Hello,

We sell household appliances under our own brand and have them made under contract. For next year we need a round robot vacuum cleaner that also mops, for flats with hard floors, low rugs and pets. We plan 100,000 a year. The factory cost should stay below €60 without dock and adapter, so that it can sell at about €170.

It has to drive under furniture with 85 mm of clearance and pass between chair legs 370 mm apart, brushes included. It should weigh no more than 2.7 kg dry, since people carry it between floors. When cleaning dry it must cross door sills of 13 mm, and it must climb 10 degree ramps. It must not fall down stairs.

One charge should last two hours on low suction. The robot should hold at least 350 ml of dust and 200 ml of water, and the water should last as long as the charge. It must not drip when it stands still or when somebody carries the full tank.

It must work with the dock and adapter that we already sell. The adapter gives 19 V and 0.6 A through a 5.5 x 2.1 mm plug. The dock has two sprung contacts, 80 mm apart, which touch the robot's underside 49 mm behind its front edge and reach 7 to 12 mm above the floor.

Our customers complain most about hair. Whatever turns on the floor must be cleared at home with no more than a screwdriver. Emptying and filling must need no tool. We want a plain top that wipes clean, with one key for "start" and "go home".

The robot must pass IEC 60335-1 and 60335-2-2, and its battery IEC 62133.

Kind regards,
Product management, floor care

# The design

## What the rooms ask for

The hard limits are 85 mm of height, 370 mm of width and €60. I take a body 330 mm across and 75 mm high. The side brushes reach 3 mm past each flank, so the robot sweeps 336 mm.

The load cases:

- **Ramp:** 2.6 kg with water, at 10 degrees: 2.6 × 9.81 × sin 10° = 4.4 N, or 0.08 N m at each 70 mm wheel.
- **Charge:** two hours.
- **Water:** 200 ml over 120 minutes is 1.7 ml a minute.

| Question | Taken | Rejected | Why |
|---|---|---|---|
| Finding its way | gyroscope, wheel encoders, infrared | laser turret | some 20 mm more makes 95 mm, and it costs more |
| Bin | drawer at the rear | lid in the top | the top must be plain, and water would be poured above the electronics |
| Mop | fixed wet plate | two driven pads | two more drives of about 115 g each leave some 70 g of the mass limit, and cost money |
| Wheel travel | swinging gear case | vertical slide | the tyre's top is at 70 mm, 1 mm under the ceiling's level; the motor's lead would flex by the whole drop |
| Water | air pump and valves | wick | a wick keeps dripping at rest |

## Fitting it under 75 mm

Battery and blower lie side by side ahead of the axle line, with the main board flat above them at 60 mm. The roller crosses the body on the axle line, and the bin fills the rear between two bay walls. The tank wraps round the dust room's right and rear sides. Plan areas of about 127 and 55 cm², times heights of 34 and 47 mm, give some 425 ml of dust and, after drafts and clip sockets, well over 200 ml of water.

## Wheels that drop without pulling their leads

Each gear case is itself the suspension arm. Four spur stages span 60 mm from motor to axle, and the motor lies on the pivot. The lead leaves 9.5 mm from the pivot, so a 26 degree swing moves it only 4 mm, while the wheel drops 60 × sin 26° = 26 mm.

A 13 N spring acts 27 mm above the pivot: 13 × 27/60 = 5.9 N at the wheel. That is below the estimated 7.7 N that the lighter wheel carries with the mop off, so on a flat floor the dry robot sits on its upper stops and the roller keeps its height. With the mop on, the cloth takes part of the weight, so there the height is to be tested. The stop is a rib of the upper housing that bears on the gear case over the axle. The robot's weight, or a foot on top, therefore bypasses the spring. But the rib bears some 20 mm outside the wheel's middle, so the pivot's two bearings, 40 mm apart, each take about half the wheel's load; their strength under a foot has to be worked out.

| Axis | Needed | Motor through gears |
|---|---|---|
| Wheel | 0.08 N m on the ramp | rated 0.12, peak 0.5; 68:1, 75 rpm |
| Roller | to be measured on rugs | 8 W at 9,500 rpm × 6.1 × 0.86 = 0.04 N m |
| Side brush | to be measured | rated 0.03 N m; 30:1, 150 rpm |

At the wheel's peak the last mesh carries 0.5/0.0148 = 34 N. On a 3.8 mm face of module 0.8, with a form factor of 0.35, that is 32 MPa, about half of the acetal pinion's yield stress; the nylon wheel has less in hand when damp. The axle runs in two sintered bushes, and the inner one reaches into the wheel to shorten the overhang.

## Hair

The roller's axis is 20 mm high. The bristles reach 21.5 mm and the blades 21 mm, so the floor bends both. Flanges keep hair from the bearings. The guard unclips by hand, the roller lifts out, and the caster's roller snaps out downward with its pin. Each side brush is held by one screw, while a square post carries its torque.

The roller's motor lies above and ahead of the tunnel. An idler stretches the train to 45.6 mm, which leaves 8 mm between motor and tunnel. Without it the span would be about 27 mm, and the motor would cut some 11 mm into the tunnel.

## Air, and water that stays put

Air passes roller, throat, film flap, dust room, mesh and pleated filter before it reaches the blower, so the fan sees only clean air. It leaves through slots in the left rear wall.

A pump in the body presses air into the tank, and a valve that opens at 2 kPa is the only way out for water. The standing tank gives 47 mm of head, or 0.46 kPa. However the tank is tipped, its farthest corner lies some 135 mm from the valve, which gives 1.3 kPa. After mopping, though, a closed tank's air would stay near the opening pressure, and tipping or warmth could press out some drops. So a water-repellent membrane covers a 3 mm hole in the tank's top, and lets off air but no water. It passes 30 ml of air a minute at 2 kPa, and the pump gives 200. An almost empty tank holds 250 × 2/101 = 5 ml of air too much, so 15 s after the pump stops less than 0.5 kPa is left. With the tipped water's 1.3 kPa that makes 1.8 kPa, which leaves 0.2 kPa for the valve's scatter and the jolts of carrying. If tests show that this is too little, the valve must be stiffer. A forked gutter leads the water to four holes along the cloth. The mop plate clips off for dry cleaning.

## A bumper that knows which side was hit

It moves back 4 mm, or 2.5 mm sideways along V-shaped ears. A bronze leaf returns it. The two switches face 28 degrees outward, so a blow on one flank trips only that side's switch. The lower edge is 14.6 mm up, to clear the sill.

## Materials and processes at 100,000 a year

| Pieces | Material | Process and what it asks |
|---|---|---|
| Shells, chassis, bin, arms | ABS | injection moulded; mostly 2 mm walls, 0.6 degree draft, slides where a side can't draw |
| Gears | acetal and nylon in turn | injection moulded; unlike plastics mesh with less wear |
| Brush and roller gear cases | acetal | injection moulded; nylon shafts turn directly in them |
| Motor pinions | brass | turned and hobbed |
| Axles, caster stem, hinge pins | steel | cold headed |
| Tyres, brush hubs, blade sleeve | TPE | moulded over their cores |
| Filler plug, air nozzle | silicone | pressed |
| Seals, flap | foam, EPDM, felt, PET | die-cut |
| Leaf, charging pads | bronze, brass | stamped |

The cost limit decides for brushed motors everywhere but in the blower, and for shared parts: one pinion serves wheels and side brushes, one arm lid fits both sides, and one gear serves wheels and roller.

## Wiring

Every motor and every sensor but the gyroscope plugs into the main board's edge. The side brushes' 0.2 A resettable fuses trip at about 0.4 A, so the motors' limits add up to 2 × 1 + 2 + 2 × 0.4 + 1.3 = 6.1 A. With the logic that makes some 6.5 A, so the fuse is 7 A. The main switch cuts the battery. The obstacle sensors' leads lie in loops, so that the upper housing can be lifted before they are unplugged.

## Assembly and service

1. Build the wheel arms, brush drives and roller drive.
2. Fit pads, sensors, switches and caster to the chassis, then arms, covers and springs.
3. Add brush drives, roller housing, blower, duct and board.
4. Close the upper housing with six screws from below; add panel and bumper.
5. From below, fit battery, door, roller, guard and side brushes. These are also the service parts.
6. Slide in the bin.

## Check against the brief

| Target | Verdict |
|---|---|
| 85 mm high, 370 mm wide | met: 75.2 with the key, 336 with the brushes |
| 2.7 kg | met by estimate: 2.4 kg |
| 13 mm sill | missed on a slow approach: the bumper clears by 1.6 mm, but the belly is only 10 mm up, so the chassis' 45 degree front ramp meets the edge first and must slide up it by 3 mm. Then the caster follows: its axle is only 9 mm up and its roller meets the edge almost square. Whether a run-up carries it is to be tested; a larger roller is the first change. It must be more than 26 mm across to bring its axle above the edge, and the room for its wider and taller well, between battery, pads and leaf, has to be worked out, and so has a flatter front ramp |
| 10 degree ramp | to be tested: the torque is enough, but at the ramp's foot the tail touches the floor, and the wheels then press with little more than their springs' 6 N each |
| Stairs | missed backward, to be tested forward; the front sensors look 133 mm ahead of the axle, 0.5 s at 0.27 m/s, but only 15 mm, or 0.06 s, ahead of the caster, so the stopping distance has to be worked out; and none looks backward. Two more cliff sensors must look down behind the drive wheels, or it can back off a top step onto someone; their places have to be worked out, as the mop plate covers the underside beside the bin and must leave them a clear view. These sensors, the larger caster roller, the flatter front ramp, the drive wheels that come off and the tank's membrane that passes more air are not in the model that follows yet, and each of them holds up its release |
| Two hours | met by estimate: 14.4 V × 3.5 Ah / 19 W = 2.65 h, or 2.1 h at 80% of the cells' capacity. Cells of 2.6 Ah in the same size cost less and charge in three quarters of the time, but give only 1.97 h, with no reserve for ageing. The 19 W is an estimate, and is to be measured |
| 350 ml dust, 200 ml water | met by volume; usable dust to be tested |
| Water lasts the charge | not shown yet: it takes 1.7 ml a minute for two hours, or 1.25 for 2.65 h; metering to be tested, as the membrane lets the pressure off between doses, and the pump must first put back up to 5 ml of air, the more the emptier the tank |
| No dripping | to be tested: a freshly filled tank, held still, puts at most 1.3 kPa on the 2 kPa valve, and the membrane lets the air off within 15 s of the pump's stop. Until then tipping may still press out some drops, and soap or lime may clog the membrane in time. A membrane that passes more air must shorten the wait, for which the pump has flow in hand, and its life with soap and hard water must be proved before release |
| Dock and adapter | met: pads 80 mm apart, 49 mm behind the front, 9.5 mm up; jack for the plug; homing to be tested |
| Hair | met for roller and caster by hand, and for each side brush with one screw; the drive wheels don't come off, so hair behind them must be picked out from below, through a gap of 1 mm: missed there. The well leaves their hubs no room to slide off the axles, so each gear case must unscrew and unplug from below and come out with its wheel, whose hub, now pressed on, must then come off with a screwdriver |
| Emptying, filling | met: by hand |
| Plain top, one key | met: a rocking key with two switches |
| Standards | to be tested |
| €60 | not costed yet, which must be done before tools are ordered; brushed motors, shared parts and no turret serve it |

design.py (build123d, millimetres) builds the pieces and their assembly, and ends with product, the parts list, where each made piece names the folder of its shop programs. Its other words: bodies: what moves as one, the first standing still; joins: how the copies of a body hold; joints: a tree, each at 0 in the pose drawn; after: joints that move first; stops: copies that meet at the end of a range; couples: gears, screws, belts and cables; followers: pushed along until they touch; rolls: how it runs on the floor; springs: their two ends; cables: drawn only; order: each copy with the way it comes from, and how far; show: about six seconds of the product at work; along: threaded on before the wire is fixed; bends: pressed aside as the other moves; limbs: a latch, tab or flap that bends as part of its piece; yearly: how many are made in a year; spec: the ratings, loads, sizes and flows of such a product; drives: what moves each axis. Part 1 of 4:

FILE: design.py
"""Slim round robot vacuum with mop. x to its right, y forward, z up, the floor at z = 0."""

import math
from functools import cache
from itertools import accumulate

from build123d import *


# ---- Moulding ----
WALL = 2
THIN = 1.6
DRAFT = 0.6
LEAN = math.tan(math.radians(DRAFT))
BOSS, PILOT, CLEAR = 6, 2.3, 3.2  # for 2.9 screws
SMALL_BOSS, SMALL_PILOT, SMALL_CLEAR = 4.6, 1.7, 2.5  # for 2.2 screws
HEAD_ROOM = 6.6
PIN, KNURL_FIT = 2, 0.02
SIDES = (1, -1)  # right, left

# ---- Outside ----
RADIUS = 165
HEIGHT = 75
BELLY = 10
FLOOR = BELLY + WALL
SEAM = 32  # between chassis and upper housing
DECK = HEIGHT - WALL
CEILING = DECK - WALL
PANEL_R, CROWN_R, CROWN = 153, 135, 1
BAND = [(153.6, 72.6), (158.5, 72), (163, 70.5)]  # the glossy band round the panel: radius, height
SIDE_X, NOTCH_X = 153.2, 156.6
SHOULDER_Y, SHOULDER_ANGLE, SHOULDER_R = -4.6, 30, 10
KEY_Y, KEY_LENGTH, KEY_WIDTH, KEY_GAP, KEY_PITCH = 108.5, 40, 19.4, 0.5, 21
KEY_EYE_X, KEY_ARM_Z = 25, 71.6
LIGHT_X, LIGHT_D = 33.5, 3.5
PANEL_PEGS = [(0, 0), (-80, 20), (80, 20), (0, -110)]
VENTS, VENT_FIRST, VENT_STEP = 9, -18, -3.5  # exhaust slots, degrees behind the axle

# ---- Bumper ----
TRAVEL, FLOAT = 4, 2.5  # straight back; or, struck on a flank, so far to the side and as far back
BUMPER_Z = 17.2
END_R, END_Y, LIP_R = 7, 12.8, 153.1
WINDOW_X, WINDOW_Z = 138, (46, 63)
LUGS = [(156.9, 34), (68, 145.4)]
GUIDE_X, GUIDE_Y, GUIDE_D, FLANK_STOP_X = 154.4, 17, 3, 87
RUNNER_X, RUNNER_Y, RUNNER_PLAY, BROW_Z = 19, 144.5, 0.3, SEAM + 7.5  # the nose's two runners slide between the chassis' rim and the brow's foot
STRIP_Z, STRIP_SEAT, LUG_TOP = 14.6, 15.8, 22.6  # clear of a 13 mm sill
SWITCH_R, SWITCH_ANGLE, SWITCH_HOLES, SWITCH_PRESSED = 147.5, 28, 6.5, 6.1  # each switch faces so far to its own side
LEAF_T, LEAF_Y, LEAF_HALF, LEAF_Z, LEAF_STEM, LEAF_TAIL = 0.6, 149.3, 53.4, (18, 28), 8, 4.5
LEAF_BACK, LEAF_BEND, LEAF_FREE = 154, 1.2, 8  # free, the stem leans so many degrees forward: 2 N of preload

# ---- Chassis ----
NOSE_R, CHEEK_R = 157, 160.7  # about the centre of the bumper when it is pushed in
FLANK_X, BROW_R, BROW_Y = 150, 150.2, -1  # chassis and upper housing behind the bumper
RAMP_Y, RAMP_R = -8, 154
POSTS, POST_TOP = [(30, 138.5), (146, -46.4), (104, -112)], 60
BAY_X, LEDGE_X, BAY_Y = 93, 86, -40
BATTERY, BATTERY_SIZE, BATTERY_TOP = (31, 65), (70, 38, 38), 52
DOOR_SCREWS, DOOR_SEAT = [(31, 38), (31, 92)], 14.6
LEAD_HOLE, PACK_SOCKET_Z = (3, 50), 53.5
PAD, PAD_SIZE, PAD_T, PAD_TAB = (40, 116), 20, 0.5, 4
CLIFFS, CLIFF_SIZE = [(50, 133), (118.5, 85.5)], (14, 7)
EYE_R, EYE_ANGLES, EYE_Z = 143.5, (-52, -26, 0, 26, 52), 61.6  # obstacle sensors
NICHE_X, NICHE_Y, NICHE_Z, ROCKER_Y, JACK_Y = 132, (-94, -56), 21, -68, -86
BOARD_Z, BOARD_T, BOARD_X, BOARD_Y, BOARD_CORNER = 60, 1.6, 70, (54, 126), 18
BOARD_FRONT, BOARD_REAR, PLUG_Z = (22, 103), (64, 61), 64
SOCKETS = {  # along the board's edge: x, y and the way the mouth faces
    **{name: (x, BOARD_Y[0], -90) for name, x in (("blower", -48), ("pump", -37), ("bin sensor", -28), ("battery", 6), ("main switch", 19), ("jack", 31), ("roller", 44))},
    **{name: (x, BOARD_Y[1], 90) for name, x in (("eye 2", -47), ("eye 3", -11), ("pads", 11), ("eye 4", 47))},
    "eye 1": (-65, 113, 135), "eye 5": (65, 113, 45)}
for s, side in zip(SIDES, ("right", "left")):
    SOCKETS |= {f"{side} {name}": (s * BOARD_X, y, 90 - 90 * s) for name, y in (("wheel", 72.5), ("drop switch", 83.5), ("brush", 91.5), ("side cliff", 101))}
    SOCKETS |= {f"{side} {name}": (s * x, BOARD_Y[1], 90) for name, x in (("front cliff", 20.5), ("bumper switch", 39))}

# ---- Gears: module and teeth of pinion and wheel, stage by stage from the motor ----
PRESSURE_ANGLE, SHIFT, BACKLASH = 20, 0.3, 0.08
WHEEL_STAGES = [(0.5, 10, 30), (0.6, 12, 32), (0.6, 14, 42), (0.8, 13, 37)]
SIDE_STAGES = [(0.5, 10, 55), (0.5, 10, 55)]
ROLLER_STAGES = [(0.6, 12, 32), (0.6, 14, 31), (0.6, 31, 32)]
FACE, GEAR_LOW, GEAR_HIGH = 3.8, 2.8, 11.6  # tooth width, and the gears' ends above the case's back
CASE_DEPTH, LID_T, LAP = 12.4, 1.8, 0.8
PINION_LENGTH = 4
SMALL_SHAFT, ROLLER_SHAFT = 2, 2.3  # of the motors
# The pinions are reamed to slide on, and bonded with retaining compound. Makers press them on, but a reamer's scatter is
# as large as the interference that so small a brass hub bears
SMALL_BORE, ROLLER_BORE = 2.02, 2.36


def centres(stages):
    """Distance of each shaft from the motor's."""
    return [sum(m * (a + b) / 2 for m, a, b in stages[:k]) for k in range(len(stages) + 1)]


def polar(radius, angle, centre=(0, 0)):
    return centre[0] + radius * math.cos(math.radians(angle)), centre[1] + radius * math.sin(math.radians(angle))


BUMP_SWITCH = polar(SWITCH_R, 90 - SWITCH_ANGLE)

# ---- Drive wheels ----
TRACK, WHEEL_D, WHEEL_WIDTH, RIM_D, TREADS = 234, 70, 22, 61, 24
AXLE_Z = WHEEL_D / 2
ARM = centres(WHEEL_STAGES)[-1]
ARM_X = TRACK / 2 + WHEEL_WIDTH / 2 + 1
WELL_X, WELL_Y = TRACK / 2 - WHEEL_WIDTH / 2 - 1.2, -37.2
DROP = 26  # degrees
TAIL_R, REST_X = 16.1, 136.4  # the gear case's inside round the axle; the rib that the robot rests on it by
LEAD_R, LEAD_WINDOW = 9.5, (ARM + 6.4, ARM + 11.2, AXLE_Z - 3.2, AXLE_Z + 7.4)  # the motor's lead, and the room that it swings in
TUBE_R, TUBE_LENGTH, TRUNNION_D, SADDLE, CAP_KEY = 14.7, 38, 9, 3, 3
TROUGH_X, TROUGH_HALF, COVER_TOP = (ARM_X - TUBE_LENGTH - WALL - 0.3 - SADDLE, ARM_X - 0.3), 17, 52.5
COVER_SCREWS = [(96, 38), (106, 82)]
ARM_SCREWS = [(-14, 12), (-14, -12), (-ARM - 18.5, 0)]
FINGER_D, FINGER = 5.6, polar(22, 90 - DROP / 2)
HOOK, HOOK_Z = polar(28, 90 - DROP / 2), 3.5
SPRING_X, ANCHOR_Y = ARM_X + 3.5, -28
DROP_SWITCH = (112, ARM - FINGER[0] - FINGER_D / 2 - SWITCH_PRESSED)
AXLE_D, AXLE_END_D, AXLE_HEX, AXLE_Z_RANGE, BUSH = 4, 3.6, 5.5, (-21.5, 15.6), (4, 8, 4)
AXLE_BOSS, AXLE_SHOULDER, AXLE_COLLAR = 8, -8.6, (GEAR_HIGH - 3, GEAR_HIGH)
WHEEL_MOTOR_SCREWS = 17
BUSH_PRESS = 0.06  # wheel and gear also trap the bushes in their seats

# ---- Caster ----
CASTER_Y, TRAIL, CASTER_D, CASTER_WIDTH, CASTER_AXLE = 124, 6, 18, 13, 18
FORK_R, FORK_TOP, STEM_D, STEM_Z = 17.5, 26, 4, (19.5, 43.5)
THROAT, BARB_DROP, TONGUE_T, TONGUE_SLIT, TONGUE_ROOT = 1.6, 2, 0.9, 1.1, 11  # a sprung tongue in front of each end of the axle
DOME_Z, STEM_BOSS_Z, GROOVE_D, GROOVE_Z = 27.5, 41, 3.2, (41.15, 41.8)

# ---- Side brushes ----
BRUSH, BRUSH_R, BRUSH_BOX_ANGLE, BRUSH_ARMS = (88, 98), 80, 153, (0, 180)  # the tips pass the body's side by 3
BRUSH_TURN = 2 * 360 / SIDE_STAGES[1][2]  # two teeth on from the gearbox's line, both arms lie under the body
SIDE_SPAN = centres(SIDE_STAGES)[1]
SIDE_BOX_Z, SIDE_DEPTH, SIDE_NOSE_Z, SIDE_SEAT = 23, 10.2, 10.4, 15.5
SIDE_FEET, SIDE_EARS = [(12, 8), (12, -8)], [(SIDE_SPAN / 2, 16.7), (SIDE_SPAN / 2, -16.7)]
POST_SQUARE, HUB_Z, TUFT_Z, TUFT_ROOT = 5, (2.6, 9.4), 6, (18, 30)
SIDE_MOTOR_SCREWS = 17

# ---- Main roller and its housing ----
ROLLER_Z, ROLLER_X, CORE_D, CAP_D, TWIST = 20, (-75, 81), 18, 24, -40
BRISTLE_R, BLADE_R, SLEEVE = ROLLER_Z + 1.5, ROLLER_Z + 1, 1.2  # the floor bends both back
TUFT_D, TUFT_PITCH, ROW_TUFTS, ROW_ANGLE = 2.5, 6.5, 22, 11
TUNNEL_R, TUNNEL_WALL, TUNNEL_X, SLOT_X, BLOCK = 22, 1.8, (-81, 82), -93, 14
DRIVE_X, DRIVE_ANGLE, DRIVE_SQUARE = 84, 52, 6
DRIVE_SPAN = centres(ROLLER_STAGES)[-1]
DRIVE_EARS, DRIVE_SCREWS = [(6, 25.5), (20, -21)], [(9.6, -11.2), (39.5, 11.2)]
ROLLER_MOTOR_SCREWS = 16
HOUSING_FOOT, LATCH_X, CATCH_Y, CATCH_Z, GUARD_Z, BAR_PITCH = (68, 27.5), 54, 29, 22, 7.6, 52
MOUTH, OUTLET_Z, OUTLET_HALF = (-45, 45, 24, 38), (46, 60), 17
PUMP, AIR_PORT, BIN_SENSOR = (-11, -30), (78, 53), (-71.5, 52)

# ---- Blower and duct ----
FAN, FAN_R, FAN_Z, FAN_INLET = (-41, 64), 32, (14, 42), 28
FAN_EARS = [polar(37, angle, FAN) for angle in (100, 315)]
DUCT_Z, DUCT_Y = 44, -36
OUTLET = (FAN[0] - OUTLET_HALF, FAN[0] + OUTLET_HALF, *OUTLET_Z)
SPOUT = (FAN[0] - FAN_R, FAN[1] - FAN_R + 0.5, FAN[1] - 14)  # the blower's outlet: its x, and its rear and front sides
PARTITION_X, COMB_X = -82.1, 60.2  # the exhaust channel's inner wall; the comb for the leads of main switch and jack
SWITCH_LEAD, JACK_LEAD = (-20, PLUG_Z), (-30, 60.5)  # y and z in the comb
FOAM, BIN_FOAM, GASKET_WIDTH = 3, 5, 3

# ---- Bin, tank and mop ----
BIN_X, BIN_Y, BIN_R, BIN_Z, BIN_TOP_Z, OPENING_Z = 92.3, -43.6, 164.7, (12.2, 61), 62.6, 67.2
DUST, DUST_CORNER = (-BIN_X + WALL, 66, -128, BIN_Y - WALL), 12  # the cut corner lets the filter frame in one way round only
TRAY_Z, TRAY_GAP, FILTER, FILTER_SIZE = 48, 2.6, (-12, -88), (124, 48, 8)
HANDLE, HANDLE_WIDTH, HANDLE_TOP = (4, -57), 36, 62.4  # of the filter frame
HINGE_Y, HINGE_Z, HINGE_X, LID_Z, LID_OPEN = -134, 64.8, (-62, 38), (63.6, 65.2), 173
KNUCKLE, HINGE_LUG, HINGE_PIN = 8, 4, 16.5
CLASP_X, CLASP_HALF, CLASP_Y, CLASP_Z, CLASP_LIFT = 30, 10, (BIN_Y + 0.1, BIN_Y + 1.7), 45.5, 5.2  # the lid's catch; the degrees that free it
BEAD_HALF, CLASP_BITE, CLASP_FOOT, CLASP_LIP = 4, 1.2, 42.4, 3
LATCH_Y, LATCH_HALF, THUMB_HALF, LATCH_FLOOR, LATCH_TRAVEL = (-152.5, -141), 17.4, 14, 44, 4
HOOK_Y, HOOK_RAMP, GRIP_Z = (-151.5, -144.6), 30, 34
MAGNET = (BIN_SENSOR[0], BIN_Y - 9.2)
FILLER, FILLER_D, DRIP, DRIP_D = (79, -112), 13, (0, -134.3), 4
TANK_VENT, TANK_VENT_D = (79, -70), 3  # under a membrane that lets the tank's air off, but no water
MOP_X, MOP_Y, MOP_R, MOP_Z, MOP_RIM, MOP_FLOOR, MOP_NOSE = 140, -62, 162, 4, 9.4, 2.2, (BIN_Y - 2.8, 8)
CLIPS, CLIP_WIDTH, CLIP_Z, CLIP_BITE = [(78, BIN_Y - 2.5, 1), (30, -158.7, -1)], 8, 24, 0.7  # the mop's: x, the wall's inner face, the way to the wall
WET_Y, WET_PITCH, FORK_Y = -78.5, 66, -100  # the holes that wet the cloth, and the gutter's first fork
TAPE_SIZE, TAPE_T = (130, 12), 0.5
TAPES = [((s * 67, MOP_Y - 7.5), 0) for s in SIDES] + [(polar(136, s * 27 - 90), s * 27) for s in SIDES]  # along the cloth's front and rear edges


# ---- Outlines and features that all pieces use ----
def box(x0, x1, y0, y1, r=0):
    return polygon([(x0, y0), (x1, y0), (x1, y1), (x0, y1)], r)


def oblong(width, depth, at=(0, 0), r=0, angle=0):
    return Pos(*at) * Rot(0, 0, angle) * box(-width / 2, width / 2, -depth / 2, depth / 2, r)


def polygon(points, r=0):
    face = Face(Wire.make_polygon(points))
    face = face if face.normal_at().Z > 0 else Face(Wire.make_polygon(points[::-1]))
    return face.fillet_2d(r, face.vertices()) if r else face


def discs(d, *points):
    return [Pos(*p) * Face(Wire.make_circle(d / 2)) for p in points or [(0, 0)]]


def hexagon(flats):
    return polygon([polar(flats / math.sqrt(3), 60 * k) for k in range(6)])


def paired(*points):
    """The points on the right, and their twins on the left."""
    return [(s * x, y) for x, y in points for s in SIDES]


def both(*outlines):
    return [twin for outline in outlines for twin in (outline, outline.mirror(Plane.YZ))]


def drafted(outlines, start, end, draft=DRAFT, along="z"):
    """Solids from outlines that lie at start and narrow toward end. Along x the outlines are (y, z), along y they are (x, z)."""
    plane, way = {"z": (Plane.XY, 1), "x": (Plane.YZ, 1), "y": (Plane.XZ, -1)}[along]
    start, end, solids = way * start, way * end, []
    for outline in outlines if isinstance(outlines, list) else [outlines]:
        for face in outline.faces():
            solid = Solid.extrude(Pos(0, 0, start) * face, (0, 0, end - start))
            if draft:
                sides = [f for f in solid.faces() if abs(f.normal_at().Z) < 1e-6]
                solid = solid.draft(sides, Plane((0, 0, start), z_dir=(0, 0, end - start)), draft)
            solids.append(plane.location * solid)
    return solids


def pad(outlines, start, end, draft=DRAFT, along="z"):
    add(drafted(outlines, start, end, draft, along))


def pocket(outlines, start, end, draft=DRAFT, along="z"):
    add(drafted(outlines, start, end, draft, along), mode=Mode.SUBTRACT)


def holes(d, points, start, end, along="z"):
    pocket(discs(d, *points), start, end, 0, along)


def pilot_holes(d, points, mouth, floor):
    """Drafted holes for thread-forming screws, d across half way down."""
    return drafted(discs(d + abs(mouth - floor) * LEAN, *points), mouth, floor)


def pilots(d, points, mouth, floor):
    add(pilot_holes(d, points, mouth, floor), mode=Mode.SUBTRACT)


def bosses(d, points, root, top):
    """Drafted bosses, d across at the top."""
    pad(discs(d, *points), top, root, -DRAFT)


def turned(*profile, centre=(0, 0)):
    """A solid of revolution from (radius, z) corners; (radius, z, "arc") is a point on an arc between its neighbours."""
    points, edges, k = [Vector(p[0], 0, p[1]) for p in profile], [], 0
    while k < len(points):
        step = 2 if len(profile[(k + 1) % len(profile)]) == 3 else 1
        run = [points[(k + j) % len(points)] for j in range(step + 1)]
        edges.append(Edge.make_three_point_arc(*run) if step == 2 else Edge.make_line(*run))
        k += step
    return Pos(*centre) * Solid.revolve(Face(Wire(edges)), 360, Axis.Z)


def seat(d, point, mouth, floor):
    """A bore that grips over its inner 3 mm, with a lead-in before it."""
    land = floor + math.copysign(3, mouth - floor)
    add(turned((0, floor), (d / 2, floor), (d / 2, land), (d / 2 + 0.3, mouth), (0, mouth), centre=point), mode=Mode.SUBTRACT)


def screw_wells(points, top):
    """Posts on the chassis' floor for a screw from below. Gives their hollows, which pass the floor."""
    lean = (top - BELLY) * LEAN
    pad(discs(HEAD_ROOM + 2 * THIN + 2 * lean, *points), BELLY + 1, top)
    return drafted(discs(HEAD_ROOM + 2 * lean, *points), BELLY, top - WALL) + drafted(discs(CLEAR, *points), top - WALL, top, 0)


def cored_posts(points, top):
    """Tall posts on the chassis' floor for a screw from above. Gives their pilots, and the cores that come from below."""
    bosses(BOSS + 0.6, points, BELLY + 1, top)
    return drafted(discs(4.4, *points), BELLY, top - 11) + pilot_holes(PILOT, points, top, top - 9.5)


def placed(point, origin, angle):
    """A point of a sub-assembly that is turned by angle and set at origin."""
    return polar(math.hypot(*point), math.degrees(math.atan2(point[1], point[0])) + angle, origin)


def facing_out(point):
    """The turn that lays a sensor along the front wall at this point."""
    return -math.degrees(math.atan2(point[0], point[1] + TRAVEL))


# ---- Body ----
def rear_plan(inset):
    slope = math.tan(math.radians(SHOULDER_ANGLE))
    y = SHOULDER_Y - inset / math.cos(math.radians(SHOULDER_ANGLE))
    with BuildSketch() as plan:
        Circle(RADIUS - inset)
        add(polygon([(-170, -170), (170, -170), (170, y - 16.8 * slope), (140, y + 13.2 * slope), (-140, y + 13.2 * slope), (-170, y - 16.8 * slope)]), mode=Mode.INTERSECT)
        fillet([v for v in plan.vertices() if abs(v.X) > 160 and v.Y < -5], SHOULDER_R - inset)
    return plan.sketch


def chassis_plan(inset):
    with BuildSketch() as plan:
        with Locations((0, -TRAVEL)):
            Circle(CHEEK_R - inset)
        add(box(inset - FLANK_X, FLANK_X - inset, -15, 78 - inset), mode=Mode.INTERSECT)
        with BuildSketch():
            with Locations((0, -TRAVEL)):
                Circle(NOSE_R - inset)
            add(box(-145, 145, 60, 170), mode=Mode.INTERSECT)
        add(rear_plan(inset))
        if not inset:
            add(both(polygon([(FLANK_X - 1, -10), (NOTCH_X, -10), (NOTCH_X, 2.5), (SIDE_X, 5.5), (FLANK_X - 1, 5.5)])))  # the notch's floor
    return plan.sketch


def ramp(inset):
    """What lies outside the 45 degree ramp round the belly."""
    r = RAMP_R - inset * math.sqrt(2)
    return turned((r - 5, BELLY - 5), (200, BELLY - 5), (200, BELLY + 200 - r), centre=(0, RAMP_Y))


def battery_outline(more, r):
    return oblong(BATTERY_SIZE[0] + 2 * more, BATTERY_SIZE[1] + 2 * more, BATTERY, r)


def side_feet():
    return [placed(p, BRUSH, BRUSH_BOX_ANGLE) for p in SIDE_FEET]


def niche():
    """Recess for the main switch and the jack, and their cut-outs: a side core forms them."""
    recess = drafted(box(*NICHE_Y, BELLY - 4, SEAM - WALL - 0.4), NICHE_X, RADIUS + 30, -DRAFT, "x")
    return recess + drafted([oblong(19.2, 13, (ROCKER_Y, NICHE_Z)), *discs(8.2, (JACK_Y, NICHE_Z))], NICHE_X, NICHE_X - WALL - 0.4, 0, "x")


def saddle_cuts(way):
    """Half bearings for a wheel arm on the right and half the window for its lead, open upward (1) or downward (-1)."""
    rear, front, low, high = LEAD_WINDOW
    cuts = drafted(box(TROUGH_X[0] - 1, TROUGH_X[0] + SADDLE + 1, rear, front), AXLE_Z, low if way > 0 else high)
    for r, x in ((TUBE_R + 0.15, TROUGH_X[1]), (TRUNNION_D / 2 + 0.15, TROUGH_X[0] + SADDLE)):
        cuts += drafted(discs(2 * r, (ARM, AXLE_Z + way * 0.05)), x + 1, x - SADDLE - 1, 0, "x")
    return cuts


def well_wall(x, front):
    """The wall on the inner and rear sides of the right wheel."""
    return polygon([(x - 2.4, front), (x - 2.4, WELL_Y - 2.4), (143, WELL_Y - 2.4), (143, WELL_Y), (x, WELL_Y), (x, front)])


def guide_ear():
    """A V in which a peg of the bumper's strip rests. It centres the bumper, and turns a push on the flank into a slanting slide."""
    apex, reach = GUIDE_Y + GUIDE_D / math.sqrt(2), FLOAT + 1.3
    x, foot = GUIDE_X, apex - reach
    return polygon([(FLANK_X - 1, foot), (x - reach, foot), (x, apex), (x + reach, foot), (x + reach + 0.7, foot), (x + reach + 0.5, foot + 2.8), (x + 1.1, apex + 2.5), (x - 1.1, apex + 2.5), (FLANK_X - 1, foot + 2)])


def chassis_side():
    """What stands on the right half of the chassis' floor, and what is cut through the floor there."""
    root = FLOOR - 1
    anchor, anchor_z = (SPRING_X, ANCHOR_Y), AXLE_Z + HOOK[1] - 0.5
    cliffs, by_switch = [(p, facing_out(p)) for p in CLIFFS], lambda x, y: placed((x, y), BUMP_SWITCH, -SWITCH_ANGLE)
    with BuildPart() as side:
        # Wheel well, and the trough in which the arm pivots
        pad(box(*TROUGH_X, ARM - TROUGH_HALF, ARM + TROUGH_HALF, 1.5), root, AXLE_Z)
        pad(well_wall(WELL_X, ARM - TROUGH_HALF + 1), root, AXLE_Z)
        pad(box(142, 159.3, WELL_Y - 2.2, WELL_Y - 0.2), root, SEAM)
        pad(discs(4.6, *COVER_SCREWS), AXLE_Z, AXLE_Z + 0.8, 0)  # spigots for the cover
        cover_posts = cored_posts(COVER_SCREWS, AXLE_Z) + drafted(discs(2.9, *COVER_SCREWS), AXLE_Z, AXLE_Z + 0.8, 0)
        pad([oblong(1.2, 3.4, (x, y + math.copysign(4.4, ARM - y))) for x, y in COVER_SCREWS], AXLE_Z - 1, root, -DRAFT)
        pocket(box(TROUGH_X[0] + SADDLE, TROUGH_X[1] - SADDLE, ARM - TROUGH_HALF + WALL, ARM + TROUGH_HALF - WALL), AXLE_Z, FLOOR)
        add(saddle_cuts(1), mode=Mode.SUBTRACT)
        # Side wall of the bin bay, floor ribs
        pad(box(BAY_X - 0.5, BAY_X + 2.4, -133, BAY_Y + 2), root, SEAM)
        pad([box(BAY_X + 1, 127, -102, -100.6), box(29.3, 30.7, 105, 134.5)], root, FLOOR + 5)
        # Catches for the guard's latches, collars for the cliff sensors
        pad([oblong(10, 2, (LATCH_X, way * (CATCH_Y + 1))) for way in SIDES], CATCH_Z, root, -DRAFT)
        pad([oblong(CLIFF_SIZE[0] + 3.2, CLIFF_SIZE[1] + 3.2, p, 1.5, a) for p, a in cliffs], root, FLOOR + 3)
        # Rib and pegs for a bumper switch, ear for a guide of the bumper
        pad([oblong(13, 2.4, BUMP_SWITCH, 0, -SWITCH_ANGLE), oblong(1.4, 5, by_switch(0, 2.5), 0, -SWITCH_ANGLE)], SEAM, root, -DRAFT)
        pad(discs(PIN - 0.1, *(by_switch(way * SWITCH_HOLES / 2, 0) for way in SIDES)), SEAM, SEAM + 3, 0)
        pad(guide_ear(), SEAM, BUMPER_Z + 0.3)
        # Guides for the leaf's stem and, in the hollow under its throat, for the brush housing
        pad(oblong(1.2, 1.6, (LEAF_STEM / 2 + 0.7, NOSE_R - TRAVEL - 1.1)), SEAM, SEAM + 1.2, 0)
        pad(box(MOUTH[1] - 2.5, MOUTH[1] - 0.15, BAY_Y + 2.45, -TUNNEL_R - TUNNEL_WALL - 0.25), FLOOR, FLOOR + 4, 8)
        # Gusset behind the spring's anchor
        with BuildPart():
            gusset = [(WELL_Y - 1, root), (ANCHOR_Y - 2.6, root), (ANCHOR_Y - 2.6, anchor_z - 2), (WELL_Y + 1.4, anchor_z - 10), (WELL_Y + 0.6, AXLE_Z), (WELL_Y - 1, AXLE_Z - 2)]
            pad(polygon(gusset), SPRING_X - 3, SPRING_X + 3, 0, "x")
            add(drafted(oblong(1.6, 30, anchor), anchor_z, root, -DRAFT), mode=Mode.INTERSECT)
        # Posts: upper housing, side gearbox, main board, the spring's anchor
        posts = [cover_posts, screw_wells(POSTS, POST_TOP), screw_wells(side_feet(), SIDE_SEAT), cored_posts([BOARD_FRONT], BOARD_Z), cored_posts([anchor], anchor_z)]
        add([turned((3.35, POST_TOP), (4.85, POST_TOP), (4.8, POST_TOP + 1.8), (4.1, POST_TOP + 1.8), (3.4, POST_TOP + 0.8), centre=p) for p in POSTS])  # cups that centre the upper housing's bosses
    arm_x = ARM_X - 0.2
    cuts = [cut for group in posts for cut in group]
    cuts += drafted(polygon([(WELL_X + 0.2, WELL_Y + 0.7), (arm_x, WELL_Y + 0.7), (arm_x, -22.5), (147.3, -22.5), (147.3, 50), (144.5, 59), (arm_x, 59), (arm_x, 42.5), (WELL_X + 0.2, 42.5)]), BELLY, SEAM - 10)
    cuts += drafted(box(ARM_X + 6, 152, ARM - 3, ARM + 14), AXLE_Z - 14.5, SEAM, -DRAFT)  # room for the arm's nose
    cuts += drafted([*discs(13, BRUSH), *discs(CLEAR, HOUSING_FOOT, (HOUSING_FOOT[0], -HOUSING_FOOT[1]))], BELLY, FLOOR, 0)
    cuts += drafted([oblong(9, 3.6, (LATCH_X, way * (CATCH_Y - 1.95))) for way in SIDES], BELLY, FLOOR, 0)
    cuts += drafted([oblong(PAD_TAB + 0.6, 1.4, (PAD[0], PAD[1] + way * (PAD_SIZE / 2 + 0.75))) for way in SIDES], BELLY, FLOOR, 0)
    cuts += drafted([oblong(CLIFF_SIZE[0] + 0.15, CLIFF_SIZE[1] + 0.15, p, 0, a) for p, a in cliffs], FLOOR, FLOOR + 3, 0)
    cuts += drafted([oblong(CLIFF_SIZE[0] - 2, CLIFF_SIZE[1] - 2, p, 1, a) for p, a in cliffs], FLOOR, BELLY, 0)
    cuts += drafted(polygon([(FLANK_X, -2.7), (NOTCH_X - WALL, -5.3), (NOTCH_X - WALL, 1.6), (SIDE_X - 0.8, 3.5), (FLANK_X, 3.5)]), BELLY, SEAM - WALL)  # cores the notch's floor
    return side.part.solids(), cuts


def chassis_middle():
    """What the chassis has only once, and what is cut through the floor there."""
    caster, root = (0, CASTER_Y), FLOOR - 1
    with BuildPart() as middle:
        # Niche for main switch and jack
        pad(box(NICHE_X - WALL - 0.3, RADIUS, NICHE_Y[0] - 2.6, NICHE_Y[1] + 2.6), root, SEAM)
        add(drafted(rear_plan(1), SEAM, BELLY), mode=Mode.INTERSECT)
        # Battery pocket, with a rebate for its door
        pad(battery_outline(1 + WALL, 4), root, BATTERY_TOP + WALL)
        pad(door_outline(WALL), root, FLOOR + WALL, 0)
        bosses(12.2, DOOR_SCREWS, root, DOOR_SEAT + WALL)
        bosses(BOSS, DOOR_SCREWS, DOOR_SEAT + 1, DOOR_SEAT + 9.5)
        bosses(BOSS, [BOARD_REAR], BATTERY_TOP + 1, BOARD_Z)
        pilots(PILOT, DOOR_SCREWS, DOOR_SEAT, DOOR_SEAT + 9.5)
        pilots(PILOT, [BOARD_REAR], BOARD_Z, BOARD_Z - 7)
        pocket(oblong(13, 7.6, LEAD_HOLE, 2), BATTERY_TOP + WALL, BATTERY_TOP, 0)
        # Caster well, boss for the bumper's leaf, posts for the blower
        pad(discs(2 * (FORK_R + 1.2 + WALL), caster), root, DOME_Z + WALL)
        bosses(8, [caster], DOME_Z + 1, STEM_BOSS_Z)
        pad([oblong(1.4, 30, caster), oblong(30, 1.4, caster)], DOME_Z + 1, DOME_Z + 6)
        bosses(BOSS, [(0, LEAF_Y)], root, SEAM)
        holes(STEM_D + 0.25, [caster], DOME_Z, STEM_BOSS_Z)
        pilots(PILOT, [(0, LEAF_Y)], SEAM, SEAM - 14)
        cuts = cored_posts(FAN_EARS, DUCT_Z - 3)
        # Walls of the exhaust channel, under and beside the blower's outlet
        pad(box(SPOUT[0] - 0.2, SPOUT[0] + 1.8, SPOUT[1], SPOUT[2] + 1), root, FAN_Z[0] + 9.8)
        pad(box(-TROUGH_X[0] - 1, SPOUT[0] + 1.8, SPOUT[2] + 0.2, SPOUT[2] + 2.6), root, AXLE_Z - 0.2)
    cuts += drafted(battery_outline(1, 2), BELLY, BATTERY_TOP) + drafted(door_outline(0.3), BELLY, FLOOR, 0) + drafted(discs(9, *DOOR_SCREWS), FLOOR, DOOR_SEAT)
    cuts += drafted(discs(2 * (FORK_R + 1.2), caster), BELLY, DOME_Z) + niche()
    cuts += drafted(oblong(16, 7, (-30, 35.5), 2), BELLY, BELLY + 0.9, 20)  # for a fingernail under the guard's edge
    # Opening for the roller and its drive; the bin bay, with a ledge on each side
    cuts += drafted([box(*TUNNEL_X, -TUNNEL_R, TUNNEL_R, 1), box(SLOT_X, 0, -BLOCK / 2 - 0.3, BLOCK / 2 + 0.3, 1), box(0, DRIVE_X + 16.5, -12, 13.5, 1)], FLOOR, BELLY, 0)
    cuts += drafted(box(-BAY_X, BAY_X, -170, BAY_Y + 2.5), FLOOR, SEAM + 1, -DRAFT) + drafted(box(-LEDGE_X, LEDGE_X, -170, BAY_Y, 3), FLOOR, BELLY, 0)
    return middle.part.solids(), cuts


def make_chassis():
    (side, side_cuts), (middle, middle_cuts) = chassis_side(), chassis_middle()
    with BuildPart() as chassis:
        pad(chassis_plan(0), SEAM, BELLY)
        add([room.cut(ramp(WALL)) for room in drafted(chassis_plan(WALL), SEAM, FLOOR)], mode=Mode.SUBTRACT)
        add(both(*side) + middle)
        add(both(*side_cuts) + middle_cuts + [ramp(0)], mode=Mode.SUBTRACT)
    return chassis.part


def upper_plan(inset):
    with BuildSketch() as plan:
        with Locations((0, BROW_Y)):
            Circle(BROW_R - inset)
        add(box(-170, 170, -15, 170), mode=Mode.INTERSECT)
        add(rear_plan(inset))
    return plan.sketch


def above_band(inset):
    """What lies above the band's profile, or above its inside."""
    band = [(r, z - inset) for r, z in BAND]
    edge = [(164.2 - inset / 4, 69.5 - inset, "arc"), (RADIUS, 67.6 - inset)]
    return turned((PANEL_R + 0.2, HEIGHT + 5), (PANEL_R + 0.2, DECK - inset), *band, *edge, (180, 67.6 - inset), (180, HEIGHT + 5))


def key_outline(more):
    return oblong(KEY_WIDTH + 2 * more, KEY_LENGTH + 2 * more, (0, KEY_Y), KEY_WIDTH / 2 + more - 0.01)


def eye_points():
    return [polar(EYE_R, 90 - angle, (0, -TRAVEL)) for angle in EYE_ANGLES]


def partition(more):
    """The exhaust channel's inner wall, from the bulkhead to the blower's outlet."""
    x, y, half = PARTITION_X, SPOUT[1] - 1.5, 1.3 + more
    return polygon([(x - half, BAY_Y + 1 - 4 * more), (x + half, BAY_Y + 1 - 4 * more), (x + half, y - half), (SPOUT[0] + 4, y - half), (SPOUT[0] + 4, y + half), (x - half, y + half)])


def make_upper_housing():
    spout_x, spout_rear, spout_front = SPOUT
    with BuildPart() as housing:
        pad(upper_plan(0), SEAM, DECK)
        add([room.cut(above_band(WALL)) for room in drafted(upper_plan(WALL), SEAM, CEILING)], mode=Mode.SUBTRACT)
        # Walls of the bin bay and the wheel wells, catch for the bin's latch, ribs under the deck
        with BuildPart():
            pad(both(well_wall(WELL_X - 0.4, ARM - TROUGH_HALF - 0.2)), CEILING + 1, AXLE_Z + 0.2)
            pad(both(box(143.2, 170, WELL_Y - 2.4, WELL_Y)), CEILING + 1, SEAM + 0.2)
            pad(both(box(142, 144, WELL_Y - 2.2, WELL_Y - 0.2)), CEILING + 1, AXLE_Z + 0.4)
            # The robot's weight, and a step or a drop, go through these ribs straight onto the gear cases over the axles
            pad(both(box(REST_X, 170, -1.3, 1.3), box(REST_X, REST_X + 2.4, -8, 8)), CEILING + 1, AXLE_Z + TAIL_R + WALL - 0.05)
            # Exhaust channel: from the blower's outlet along the left wheel well to the slots
            pad(partition(-0.5), CEILING + 1, CEILING - 3)
            pad(box(spout_x - 0.2, spout_x + 1.8, spout_rear + 0.1, spout_front + 1), CEILING + 1, FAN_Z[1] + 0.2)
            pad(box(0.2 - TROUGH_X[0], spout_x + 1.7, spout_front + 0.2, spout_front + 2.6), CEILING + 1, AXLE_Z)
            pad([box(0.6 - WELL_X, 1 - TROUGH_X[0], spout_front + 0.4, spout_front + 2.4), box(0.6 - WELL_X, 2.6 - WELL_X, ARM - TROUGH_HALF - 1, spout_front + 2.4)], CEILING + 1, COVER_TOP + 0.2)
            pad([box(x - 0.6, x + 0.6, -160, BAY_Y - 1) for x in (-62, -24, 24, 62)] + [box(-BAY_X - 1, BAY_X + 1, y - 0.6, y + 0.6) for y in (-66, -95, -124)], CEILING + 1, CEILING - 3)
            pad(both(box(BAY_X - 0.2, BAY_X + 2.4, -160, BAY_Y + 2)), CEILING + 1, SEAM)
            with BuildPart():
                rear, front = HOOK_Y[0] - 2.4, HOOK_Y[0] - 0.1
                catch = [(rear, CEILING + 1), (front, CEILING + 1), (front - 0.05, OPENING_Z + 0.6), (front - 0.65, OPENING_Z), (rear + 1, OPENING_Z), (rear + 0.05, OPENING_Z + 0.55)]
                pad(polygon(catch), -THUMB_HALF - 1, THUMB_HALF + 1, 0, "x")
                add(drafted(box(-THUMB_HALF, THUMB_HALF, -170, 0), CEILING + 1, OPENING_Z), mode=Mode.INTERSECT)
            pad([box(-BAY_X - 1, BAY_X + 1, BAY_Y + 2.6, BAY_Y + 3.8), box(-BAY_X - 1, BAY_X + 1, -2, -0.8)], CEILING + 1, CEILING - 3)
            pad([box(x - 0.6, x + 0.6, BAY_Y + 3, 46) for x in (-BAY_X, -10, 26)] + [box(BAY_X - 0.6, BAY_X + 0.6, BAY_Y + 3, -1)], CEILING + 1, CEILING - 3)
            add(drafted(upper_plan(1), SEAM, DECK), mode=Mode.INTERSECT)
        add(above_band(0), mode=Mode.SUBTRACT)
        # Openings for the bin, the bumper's works, the wheel arms, the sensors' view and the exhaust
        pocket(box(-BAY_X - 0.2, BAY_X + 0.2, -170, -120), SEAM, OPENING_Z)
        pocket(polygon([(1.6 - RADIUS, OPENING_Z - 0.05), (-RADIUS - 1, OPENING_Z - 0.05), (-RADIUS - 1, OPENING_Z + 1.45)]), -10, 10, 0, "x")  # lead-in for the latch's hook
        pocket(box(-170, 170, 12, 170), SEAM, BROW_Z)
        pocket(discs(36, *paired(BRUSH)), SEAM, SIDE_BOX_Z + 33)
        pocket(both(box(120, 170, 30, 79)), SEAM, WINDOW_Z[1] + 3.5)
        pocket([oblong(18, 30, p, 0, facing_out(p)) for p in eye_points()], SEAM, EYE_Z + 0.5)
        pocket(both(*(oblong(8, 3.6, polar(RADIUS - 1, a), 0, a) for a in (VENT_FIRST + k * VENT_STEP for k in range(VENTS)))), SEAM, SEAM + 24)
        pocket(both(oblong(WHEEL_WIDTH + 3, 30, (TRACK / 2, 0), 3)), CEILING, DECK, 0)  # room for the tyres
        # Bosses for the posts and the obstacle sensors
        bosses(BOSS + 0.5, paired(*POSTS), CEILING + 0.5, POST_TOP)
        pilots(PILOT, paired(*POSTS), POST_TOP, CEILING - 0.4)
        bosses(BOSS, eye_points(), CEILING + 0.5, EYE_Z)
        pad([oblong(1.2, 7, placed((way * 4.75, 0), p, facing_out(p)), 0, facing_out(p)) for p in eye_points() for way in SIDES], CEILING + 0.5, EYE_Z - THIN)  # these aim the sensors
        pilots(PILOT, eye_points(), EYE_Z, CEILING)
        # Seats of key and light guide, holes for the panel's pegs
        pad([oblong(2 * KEY_EYE_X + 10, 10, (0, KEY_Y), 2), *discs(10, (LIGHT_X, KEY_Y))], CEILING + 0.5, CEILING - 1.2)
        pocket([oblong(2 * KEY_EYE_X + 6.6, 6.6, (0, KEY_Y), 2), *discs(6.6, (LIGHT_X, KEY_Y))], DECK, KEY_ARM_Z, 0)
        pad(discs(2.4, *paired((KEY_EYE_X, KEY_Y))), KEY_ARM_Z, DECK - 0.1, 0)
        pocket([key_outline(1.5), oblong(2 * KEY_EYE_X - 6, 5, (0, KEY_Y))], DECK, CEILING - 1.2)
        holes(LIGHT_D + 0.3, [(LIGHT_X, KEY_Y)], KEY_ARM_Z, CEILING - 1.2)
        holes(4.3, PANEL_PEGS, DECK, CEILING)
    return housing.part


def make_top_panel():
    with BuildPart() as panel:
        add(turned((0, DECK), (PANEL_R, DECK), (PANEL_R - 0.1, HEIGHT - CROWN), ((PANEL_R + CROWN_R) / 2, HEIGHT - CROWN / 4, "arc"), (CROWN_R, HEIGHT), (0, HEIGHT)))
        pocket(key_outline(KEY_GAP), DECK, HEIGHT, -DRAFT)
        holes(LIGHT_D + 0.2, [(LIGHT_X, KEY_Y)], DECK, HEIGHT)
        pad(discs(4, *PANEL_PEGS), DECK, CEILING + 0.2)
    return panel.part


def make_key():
    """A rocker on two torsion arms: its front end presses the power switch, its rear end the dock switch."""
    with BuildPart() as key:
        pad(key_outline(0), KEY_ARM_Z, HEIGHT + 0.2)
        fillet(key.faces().sort_by(Axis.Z)[-1].edges(), 0.7)
        pad([oblong(2 * KEY_EYE_X, 1.6, (0, KEY_Y))], KEY_ARM_Z, DECK - 0.2)
        pad(discs(6, *paired((KEY_EYE_X, KEY_Y))), KEY_ARM_Z, DECK)
        pocket(key_outline(-1.4), KEY_ARM_Z, HEIGHT - 1.4)
        holes(2.5, paired((KEY_EYE_X, KEY_Y)), KEY_ARM_Z, DECK)
        bosses(2.2, [(0, KEY_Y + way * KEY_PITCH / 2) for way in SIDES], HEIGHT - 1, BOARD_Z + BOARD_T + 5.25)  # plungers, just clear of the 5 mm switches
    return key.part


def make_light_guide():
    with BuildPart() as guide:
        pad(discs(6.2), KEY_ARM_Z, DECK - 0.05)
        pad(discs(LIGHT_D), DECK - 0.05, HEIGHT)
        pad(discs(LIGHT_D), KEY_ARM_Z, BOARD_Z + BOARD_T + 1.6)
    return guide.part


def door_outline(more):
    with BuildSketch() as outline:
        add(battery_outline(3.5 + more, 3 + more))
        add(oblong(8.8 + 2 * more, DOOR_SCREWS[1][1] - DOOR_SCREWS[0][1] + 8.8 + 2 * more, BATTERY, 4.39 + more))
    return outline.sketch


def make_battery_door():
    with BuildPart() as door:
        pad(door_outline(0), BELLY, FLOOR, 0)
        pad(discs(8.5, *DOOR_SCREWS), FLOOR, DOOR_SEAT)
        pad([oblong(1.4, BATTERY_SIZE[1], (BATTERY[0] + x, BATTERY[1])) for x in (-24, 0, 24)], FLOOR, FLOOR + 1)
        pocket(discs(5.9, *DOOR_SCREWS), BELLY, DOOR_SEAT - WALL)
        pocket(oblong(56, 28, BATTERY, 2), BELLY, BELLY + 0.3, 0)  # field for the rating label
        holes(CLEAR, DOOR_SCREWS, BELLY, DOOR_SEAT)
    return door.part


def bent_strip(points, thickness, radius):
    """Section of a strip along a centre line, bent with this inside radius."""
    line = Wire.make_polygon(points, close=False)
    line = line.fillet_2d(radius + thickness / 2, [v for v in line.vertices() if any(math.dist(p, (v.X, v.Y)) < 1e-6 for p in points[1:-1])])
    edges, sides = line.order_edges(), []
    for way in SIDES:
        beside = lambda e, t: e.position_at(t) + e.tangent_at(t).cross(Vector(0, 0, way * thickness / 2))
        sides.append([Edge.make_line(beside(e, 0), beside(e, 1)) if e.geom_type == GeomType.LINE else Edge.make_three_point_arc(*(beside(e, t) for t in (0, 0.5, 1))) for e in edges])
    ends = [Edge.make_line(sides[0][k] @ t, sides[1][k] @ t) for k, t in ((0, 0), (-1, 1))]
    return Face(Wire(sides[0] + sides[1] + ends))


def make_charging_pad(tabs_bent=True):
    y, top, over = PAD_SIZE / 2 + 0.75, WALL + PAD_T / 2, 4
    tip = [(y, top), (y - over, top)] if tabs_bent else [(y, top + over - 0.3)]
    line = [(y, -PAD_T / 2), *tip]
    with BuildPart() as contact:
        pad(oblong(PAD_SIZE, PAD_SIZE, r=2), -PAD_T, 0, 0)
        pad(bent_strip([(-a, b) for a, b in line[::-1]] + line, PAD_T, PAD_T), -PAD_TAB / 2, PAD_TAB / 2, 0, "x")
    return contact.part


# ---- Bumper ----
def bumper_plan():
    x = math.sqrt((RADIUS - END_R) ** 2 - END_Y**2)
    with BuildSketch() as plan:
        add(box(-170, 170, END_Y, 170))
        add(discs(2 * END_R - 0.02, *paired((x, END_Y))))
    return plan.sketch


def window_plug(gap):
    """The part of the window that fills the bumper's wall."""
    low, high = WINDOW_Z[0] + gap, WINDOW_Z[1] - gap
    ring = turned((RADIUS - WALL - 0.5, low - 0.1), (RADIUS + 0.5 - 5 * gap, low + 0.3), (RADIUS + 0.5 - 5 * gap, high - 0.3), (RADIUS - WALL - 0.5, high + 0.1))
    return ring.intersect(drafted(box(gap - WINDOW_X, WINDOW_X - gap, 0, 100), 80, 170, 2, "y")[0]).solids()[0]


def make_bumper():
    inner = RADIUS - WALL
    with BuildPart() as bumper:
        add(turned((inner, BUMPER_Z), (RADIUS, BUMPER_Z), (RADIUS, 67.8), (164.45, 69.45, "arc"), *BAND[:0:-1], (LIP_R, BAND[0][1]), (LIP_R, 70.9), (BAND[1][0] - 0.3, 70.1), (inner, 68.2)))
        # Lugs for the strip, shelves that ride on the chassis, ribs that stop on its nose, bosses that press the switches
        with BuildPart():
            (end_x, end_y), (front_x, front_y) = LUGS
            pad(both(box(end_x - 2.6, 170, BUMPER_Z - 1, LUG_TOP)), end_y - 2.8, 60, -DRAFT, "y")
            pad(both(box(front_x - 3, front_x + 3, BUMPER_Z - 1, LUG_TOP)), front_y - 2.4, 160, -DRAFT, "y")
            pad(both(box(GUIDE_X - 1.4, 170, SEAM + 0.3, SEAM + 1.7)), GUIDE_Y - 3, GUIDE_Y + 40, -DRAFT, "y")
            # Runners: a shelf on the chassis' rim, and on it a rib under the brow, which holds the nose down and so keeps the lip below the panel
            low, high = SEAM + RUNNER_PLAY, BROW_Z - RUNNER_PLAY
            pad(both(box(RUNNER_X - 3, RUNNER_X + 3, low, low + THIN), box(RUNNER_X - 0.6, RUNNER_X + 0.6, low + 1, high)), RUNNER_Y, RADIUS, -DRAFT, "y")
            pocket([oblong(1, 1, (RUNNER_Y, z), 0, 45) for z in (low, high)], -RUNNER_X - 4, RUNNER_X + 4, 0, "x")  # lead-ins
            pad(both(box(15, 16.6, SEAM - 3, SEAM + 0.6)), math.sqrt(NOSE_R**2 - 15**2), RADIUS, -DRAFT, "y")
            pad(both(box(FLANK_STOP_X, FLANK_STOP_X + 1.6, SEAM - 5, SEAM - 0.5)), math.sqrt(NOSE_R**2 - (FLANK_STOP_X - FLOAT) ** 2) + FLOAT - TRAVEL, RADIUS, -DRAFT, "y")
            with BuildPart():
                face = SWITCH_PRESSED + TRAVEL * math.cos(math.radians(SWITCH_ANGLE))
                ends = [placed((x, face), BUMP_SWITCH, -SWITCH_ANGLE) for x in (1.5, 8)]
                pad(both(box(ends[0][0], ends[1][0], SEAM + 1.2, SEAM + 4.6)), ends[1][1] - 1, RADIUS, -DRAFT, "y")
                pocket(both(oblong(30, 20, placed((5, face - 10), BUMP_SWITCH, -SWITCH_ANGLE), 0, -SWITCH_ANGLE)), SEAM, SEAM + 6, 0)
            add(drafted(discs(2 * RADIUS - WALL), BUMPER_Z, HEIGHT, 0), mode=Mode.INTERSECT)
        add(drafted(bumper_plan(), 0, HEIGHT, 0), mode=Mode.INTERSECT)
        add(window_plug(0), mode=Mode.SUBTRACT)
        holes(SMALL_PILOT, paired(*LUGS), BUMPER_Z, LUG_TOP + 0.8)
    return bumper.part


def make_window():
    inner, (low, high) = RADIUS - WALL, WINDOW_Z
    with BuildPart() as window:
        add(turned((inner - 1.2, low - 2), (inner, low - 2), (inner, high + 2), (inner - 1.2, high + 2)))
        add(drafted(box(-WINDOW_X - 2, WINDOW_X + 2, 0, 100), 70, 170, -2, "y"), mode=Mode.INTERSECT)
        add(window_plug(0.1))
        add(turned((0, low - 1), (inner - 1.2, low - 1), (inner - 1.2, high + 1), (0, high + 1)), mode=Mode.SUBTRACT)
    return window.part

def make_bumper_strip():
    with BuildPart() as strip:
        add(turned((161.6, BUMPER_Z), (RADIUS, BUMPER_Z), (RADIUS - 0.02, BUMPER_Z - 1), (RADIUS - 1.4, STRIP_Z), (161.7, STRIP_Z)))
        add(drafted(bumper_plan(), BUMPER_Z, STRIP_Z), mode=Mode.INTERSECT)
        pad(discs(6.4, *paired(*LUGS)) + both(polygon([(GUIDE_X - 1.7, GUIDE_Y - 4), (162.5, GUIDE_Y - 4), (158.5, LUGS[0][1] + 3), (GUIDE_X - 1.7, LUGS[0][1] + 3)], 1.5)), BUMPER_Z, STRIP_Z)
        pad(discs(GUIDE_D, *paired((GUIDE_X, GUIDE_Y))), BUMPER_Z, BUMPER_Z + 5)
        holes(4.5, paired(*LUGS), STRIP_Z, STRIP_SEAT)
        holes(SMALL_CLEAR, paired(*LUGS), STRIP_Z, BUMPER_Z)
    return strip.part


def make_leaf_spring():
    y, z = LEAF_BACK + LEAF_T / 2, SEAM + LEAF_T / 2
    with BuildPart() as leaf:
        pad(bent_strip([(LEAF_Y - LEAF_TAIL, z), (y, z), (y, LEAF_Z[0] + 1)], LEAF_T, LEAF_BEND), -LEAF_STEM / 2, LEAF_STEM / 2, 0, "x")
        pad(box(-LEAF_HALF, LEAF_HALF, *LEAF_Z, 2), LEAF_BACK, LEAF_BACK + LEAF_T, 0, "y")
        holes(CLEAR, [(0, LEAF_Y)], SEAM, SEAM + LEAF_T)
    return leaf.part


def teeth(module, count, shift, gap_behind=False):
    """Involute outline with a tooth on +x, or with a gap on -x."""
    alpha = math.radians(PRESSURE_ANGLE)
    involute = lambda a: math.tan(a) - a
    pitch = module * count / 2
    base, tip, root = pitch * math.cos(alpha), pitch + module * (1 + shift), pitch - module * (1.25 - shift)
    half = lambda r: math.degrees((math.pi / 2 + 2 * shift * math.tan(alpha) - BACKLASH) / count + involute(alpha) - involute(math.acos(min(base / r, 1))))
    foot, step, edges = max(base, root), 360 / count, []
    foot = root if foot - root < 0.05 else foot
    for k in range(count):
        middle = k * step + (180 + step / 2 if gap_behind else 0)
        at = lambda r, way: polar(r, middle + way * half(r))
        for way in SIDES:
            edges.append(Edge.make_three_point_arc(at(foot, way), at((foot + tip) / 2, way), at(tip, way)))
            if foot > root:
                edges.append(Edge.make_line(at(root, way), at(foot, way)))
        edges.append(Edge.make_line(at(tip, -1), at(tip, 1)))
        edges.append(Edge.make_line(at(root, 1), polar(root, middle + step - half(root))))
    return Face(Wire(edges))


def gear_web(module, count, hub_r, low, high):
    """Thins a wheel between hub and rim from both sides."""
    rim = module * (count / 2 - 1.55) - 1.2
    if rim - hub_r > 1.5:
        ring = discs(2 * rim)[0] - discs(2 * hub_r)[0]
        add(drafted(ring, low, low + 0.9, 0) + drafted(ring, high, high - 0.9, 0), mode=Mode.SUBTRACT)


def stepped_gear(driven, driving, face=FACE, length=GEAR_HIGH - GEAR_LOW):
    """The wheel of one stage in one piece with the pinion of the next."""
    with BuildPart() as gear:
        pad(teeth(driven[0], driven[2], -SHIFT, True), 0, face, 0)
        pad(teeth(driving[0], driving[1], SHIFT), face, length, 0)
        gear_web(driven[0], driven[2], driving[0] * (driving[1] / 2 + 1.3) + 0.3, 0, face)
        holes(PIN + 0.2, [(0, 0)], 0, length)
    return gear.part


def pinion(stage, bore):
    with BuildPart() as gear:
        pad(teeth(stage[0], stage[1], SHIFT), 0, PINION_LENGTH, 0)
        holes(bore, [(0, 0)], 0, PINION_LENGTH)
    return gear.part


def make_pinion():
    return pinion(WHEEL_STAGES[0], SMALL_BORE)


def make_roller_pinion():
    return pinion(ROLLER_STAGES[0], ROLLER_BORE)


def case_walls(outline, screws, pins, depth=CASE_DEPTH, back=WALL):
    """A gear case: back, walls with a tongue for the lid, screw bosses and seats for the gears' pins, which the lid traps."""
    pad(outline(WALL), 0, depth - LAP)
    pad(outline(0.95), depth - LAP, depth, 0)
    pocket(outline(0), depth, back, 1)
    bosses(SMALL_BOSS, screws, 0, depth - LAP)
    pocket(discs(SMALL_BOSS + 0.3, *screws), depth - LAP, depth, 0)
    pilots(SMALL_PILOT, screws, depth - LAP, depth - 8)
    pad(discs(4.4, *pins), back, back + 0.6, 0)
    holes(PIN + 0.05, pins, back + 0.6, back - 1)


def case_lid(outline, screws, pins, depth=CASE_DEPTH):
    pad(outline(WALL - 0.1), depth - LAP, depth + LID_T)
    pocket(outline(1.02), depth - LAP, depth, 0)
    pad(discs(SMALL_BOSS + 0.1, *screws), depth - LAP, depth + LID_T)
    holes(SMALL_CLEAR, screws, depth - LAP, depth + LID_T)
    pad(discs(4.4, *pins), depth, depth - 0.6, 0)
    holes(PIN + 0.05, pins, depth - 0.6, depth + 0.8)


def club(tail_x, tail_r, nose_x, nose_half, more):
    """A case's outline from a round end to a blunt one, grown by more."""
    lean = math.asin((tail_r - nose_half) / abs(nose_x - tail_x))
    way = math.copysign(1, nose_x - tail_x)
    x, y = tail_x + way * (tail_r + more) * math.sin(lean), (tail_r + more) * math.cos(lean)
    end = nose_x + way * more
    half = y - abs(end - x) * math.tan(lean)
    with BuildSketch() as outline:
        with BuildLine():
            Polyline((x, y), (end, half), (end, -half), (x, -y))
            ThreePointArc((x, -y), (tail_x - way * (tail_r + more), 0), (x, y))
        make_face()
        fillet([v for v in outline.vertices() if abs(v.X - end) < 1e-6], 2.5 + more)
    return outline.sketch


# ---- Wheel arms: x forward from the pivot, y up, z outward ----
ARM_PINS = [(-x, 0) for x in centres(WHEEL_STAGES)[1:-1]]


def arm_outline(more):
    return club(-ARM, TAIL_R, 4.2, 11.1, more)


@cache
def make_right_arm():
    axle = [(-ARM, 0)]
    with BuildPart() as arm:
        pad(discs(2 * TUBE_R + 3), 0, WALL)  # thrust flange
        case_walls(arm_outline, ARM_SCREWS, ARM_PINS)
        # Horn with the spring's eye and the stop finger
        with BuildSketch(mode=Mode.PRIVATE) as horn:
            add(polygon([(-8, 12.5), (6, 12.5), (HOOK[0] + 3.2, HOOK[1] - 1), (HOOK[0] - 3.2, HOOK[1] + 1)]))
            add(discs(6.8, HOOK))
        pad(horn.sketch, 0, HOOK_Z + 0.5)
        pocket(discs(2.4, HOOK), HOOK_Z + 0.5, 0)
        pad(discs(FINGER_D, FINGER), 0, -14)
        pocket(discs(2.6, FINGER), -14, -7)
        pocket(discs(2.6, FINGER), HOOK_Z + 0.5, -3)
        # The motor's tube is the pivot's journal
        pad(discs(2 * TUBE_R), 0, -TUBE_LENGTH)
        pocket(discs(24.7), 0, -TUBE_LENGTH, -DRAFT)
        holes(25.6, [(0, 0)], -TUBE_LENGTH, 3 - TUBE_LENGTH)
        pocket(oblong(4, CAP_KEY + 0.3, (1 - TUBE_R, 0)), -TUBE_LENGTH, 2.2 - TUBE_LENGTH, 0)  # notch for the cap's key
        holes(6.6, [(0, 0)], 0, WALL)
        holes(2.8, [(0, way * WHEEL_MOTOR_SCREWS / 2) for way in SIDES], 0, WALL)
        # Boss for the axle's inner bush
        pad(discs(BUSH[1] + 4, *axle), 0, -AXLE_BOSS)
        pad(discs(9, *axle), WALL, WALL + 0.6, 0)
        seat(BUSH[1] - BUSH_PRESS, *axle, -AXLE_BOSS, BUSH[2] - AXLE_BOSS)
        pocket(discs(6, *axle), BUSH[2] - AXLE_BOSS, WALL + 0.6)
    return arm.part


def make_left_arm():
    with BuildPart() as arm:
        add(make_right_arm().mirror(Plane.XZ))
    return arm.part


def make_arm_lid():
    axle, low = [(-ARM, 0)], CASE_DEPTH - 0.6
    with BuildPart() as lid:
        case_lid(arm_outline, ARM_SCREWS, ARM_PINS)
        pad(discs(BUSH[1] + 3.6, *axle), CASE_DEPTH, low + BUSH[2] + 1.1)
        pad(discs(BUSH[1] + 3.6, *axle), CASE_DEPTH, low, 0)
        seat(BUSH[1] - BUSH_PRESS, *axle, low, low + BUSH[2])
    return lid.part


def make_motor_cap():
    """Shuts the encoder in, and is the arm's inner trunnion. The lead is laid into its open slot, behind a wall that keeps it off the magnet."""
    with BuildPart() as cap:
        pad(discs(28.6), 0, -WALL)
        pad(discs(25.66), 0, 2.8, 0)
        chamfer(cap.faces().sort_by(Axis.Z)[-1].edges(), 0.3)
        pocket(discs(22.4), 2.8, 0)
        pad(oblong(2, CAP_KEY, (13, 0)), 0, 2, 0)  # the key clocks it in the tube, and the saddle keeps it there
        pad(box(0.9 - LEAD_R, 2.3 - LEAD_R, -3.6, 3.6), 0, 4.4)
        pocket(box(-20, 0.7 - LEAD_R, -2.7, 2.7), -WALL, 2.8, 0)
        pad(discs(TRUNNION_D), -WALL, -WALL - SADDLE - 1)
        pocket(discs(5.4), -WALL - SADDLE - 1, -WALL)
    return cap.part


def make_first_gear():
    return stepped_gear(*WHEEL_STAGES[0:2])


def make_second_gear():
    """Also the first gear of the roller's drive."""
    return stepped_gear(*WHEEL_STAGES[1:3])


def make_third_gear():
    return stepped_gear(*WHEEL_STAGES[2:4])


def make_axle_gear():
    module, _, count = WHEEL_STAGES[-1]
    with BuildPart() as gear:
        pad(teeth(module, count, -SHIFT), GEAR_HIGH - FACE, GEAR_HIGH, 0)
        pad(discs(8.6), GEAR_HIGH - FACE, GEAR_LOW)
        gear_web(module, count, 5, GEAR_HIGH - FACE, GEAR_HIGH)
        pocket(hexagon(AXLE_HEX + 0.05), *AXLE_COLLAR, 0)
        holes(AXLE_D + 0.1, [(0, 0)], GEAR_LOW, GEAR_HIGH)
    return gear.part


def axle_profile(collar=()):
    (low, high), r, end = AXLE_Z_RANGE, AXLE_D / 2 - 0.02, AXLE_END_D / 2
    return [(0, low), (end - 0.3, low), (end, low + 0.5), (end, AXLE_SHOULDER), (r, AXLE_SHOULDER + 0.4), *collar, (r, high - 0.3), (r - 0.3, high), (0, high)]


def make_axle():
    with BuildPart() as axle:
        add(turned(*axle_profile()))
        pad(hexagon(AXLE_HEX), *AXLE_COLLAR, 0)
    return axle.part
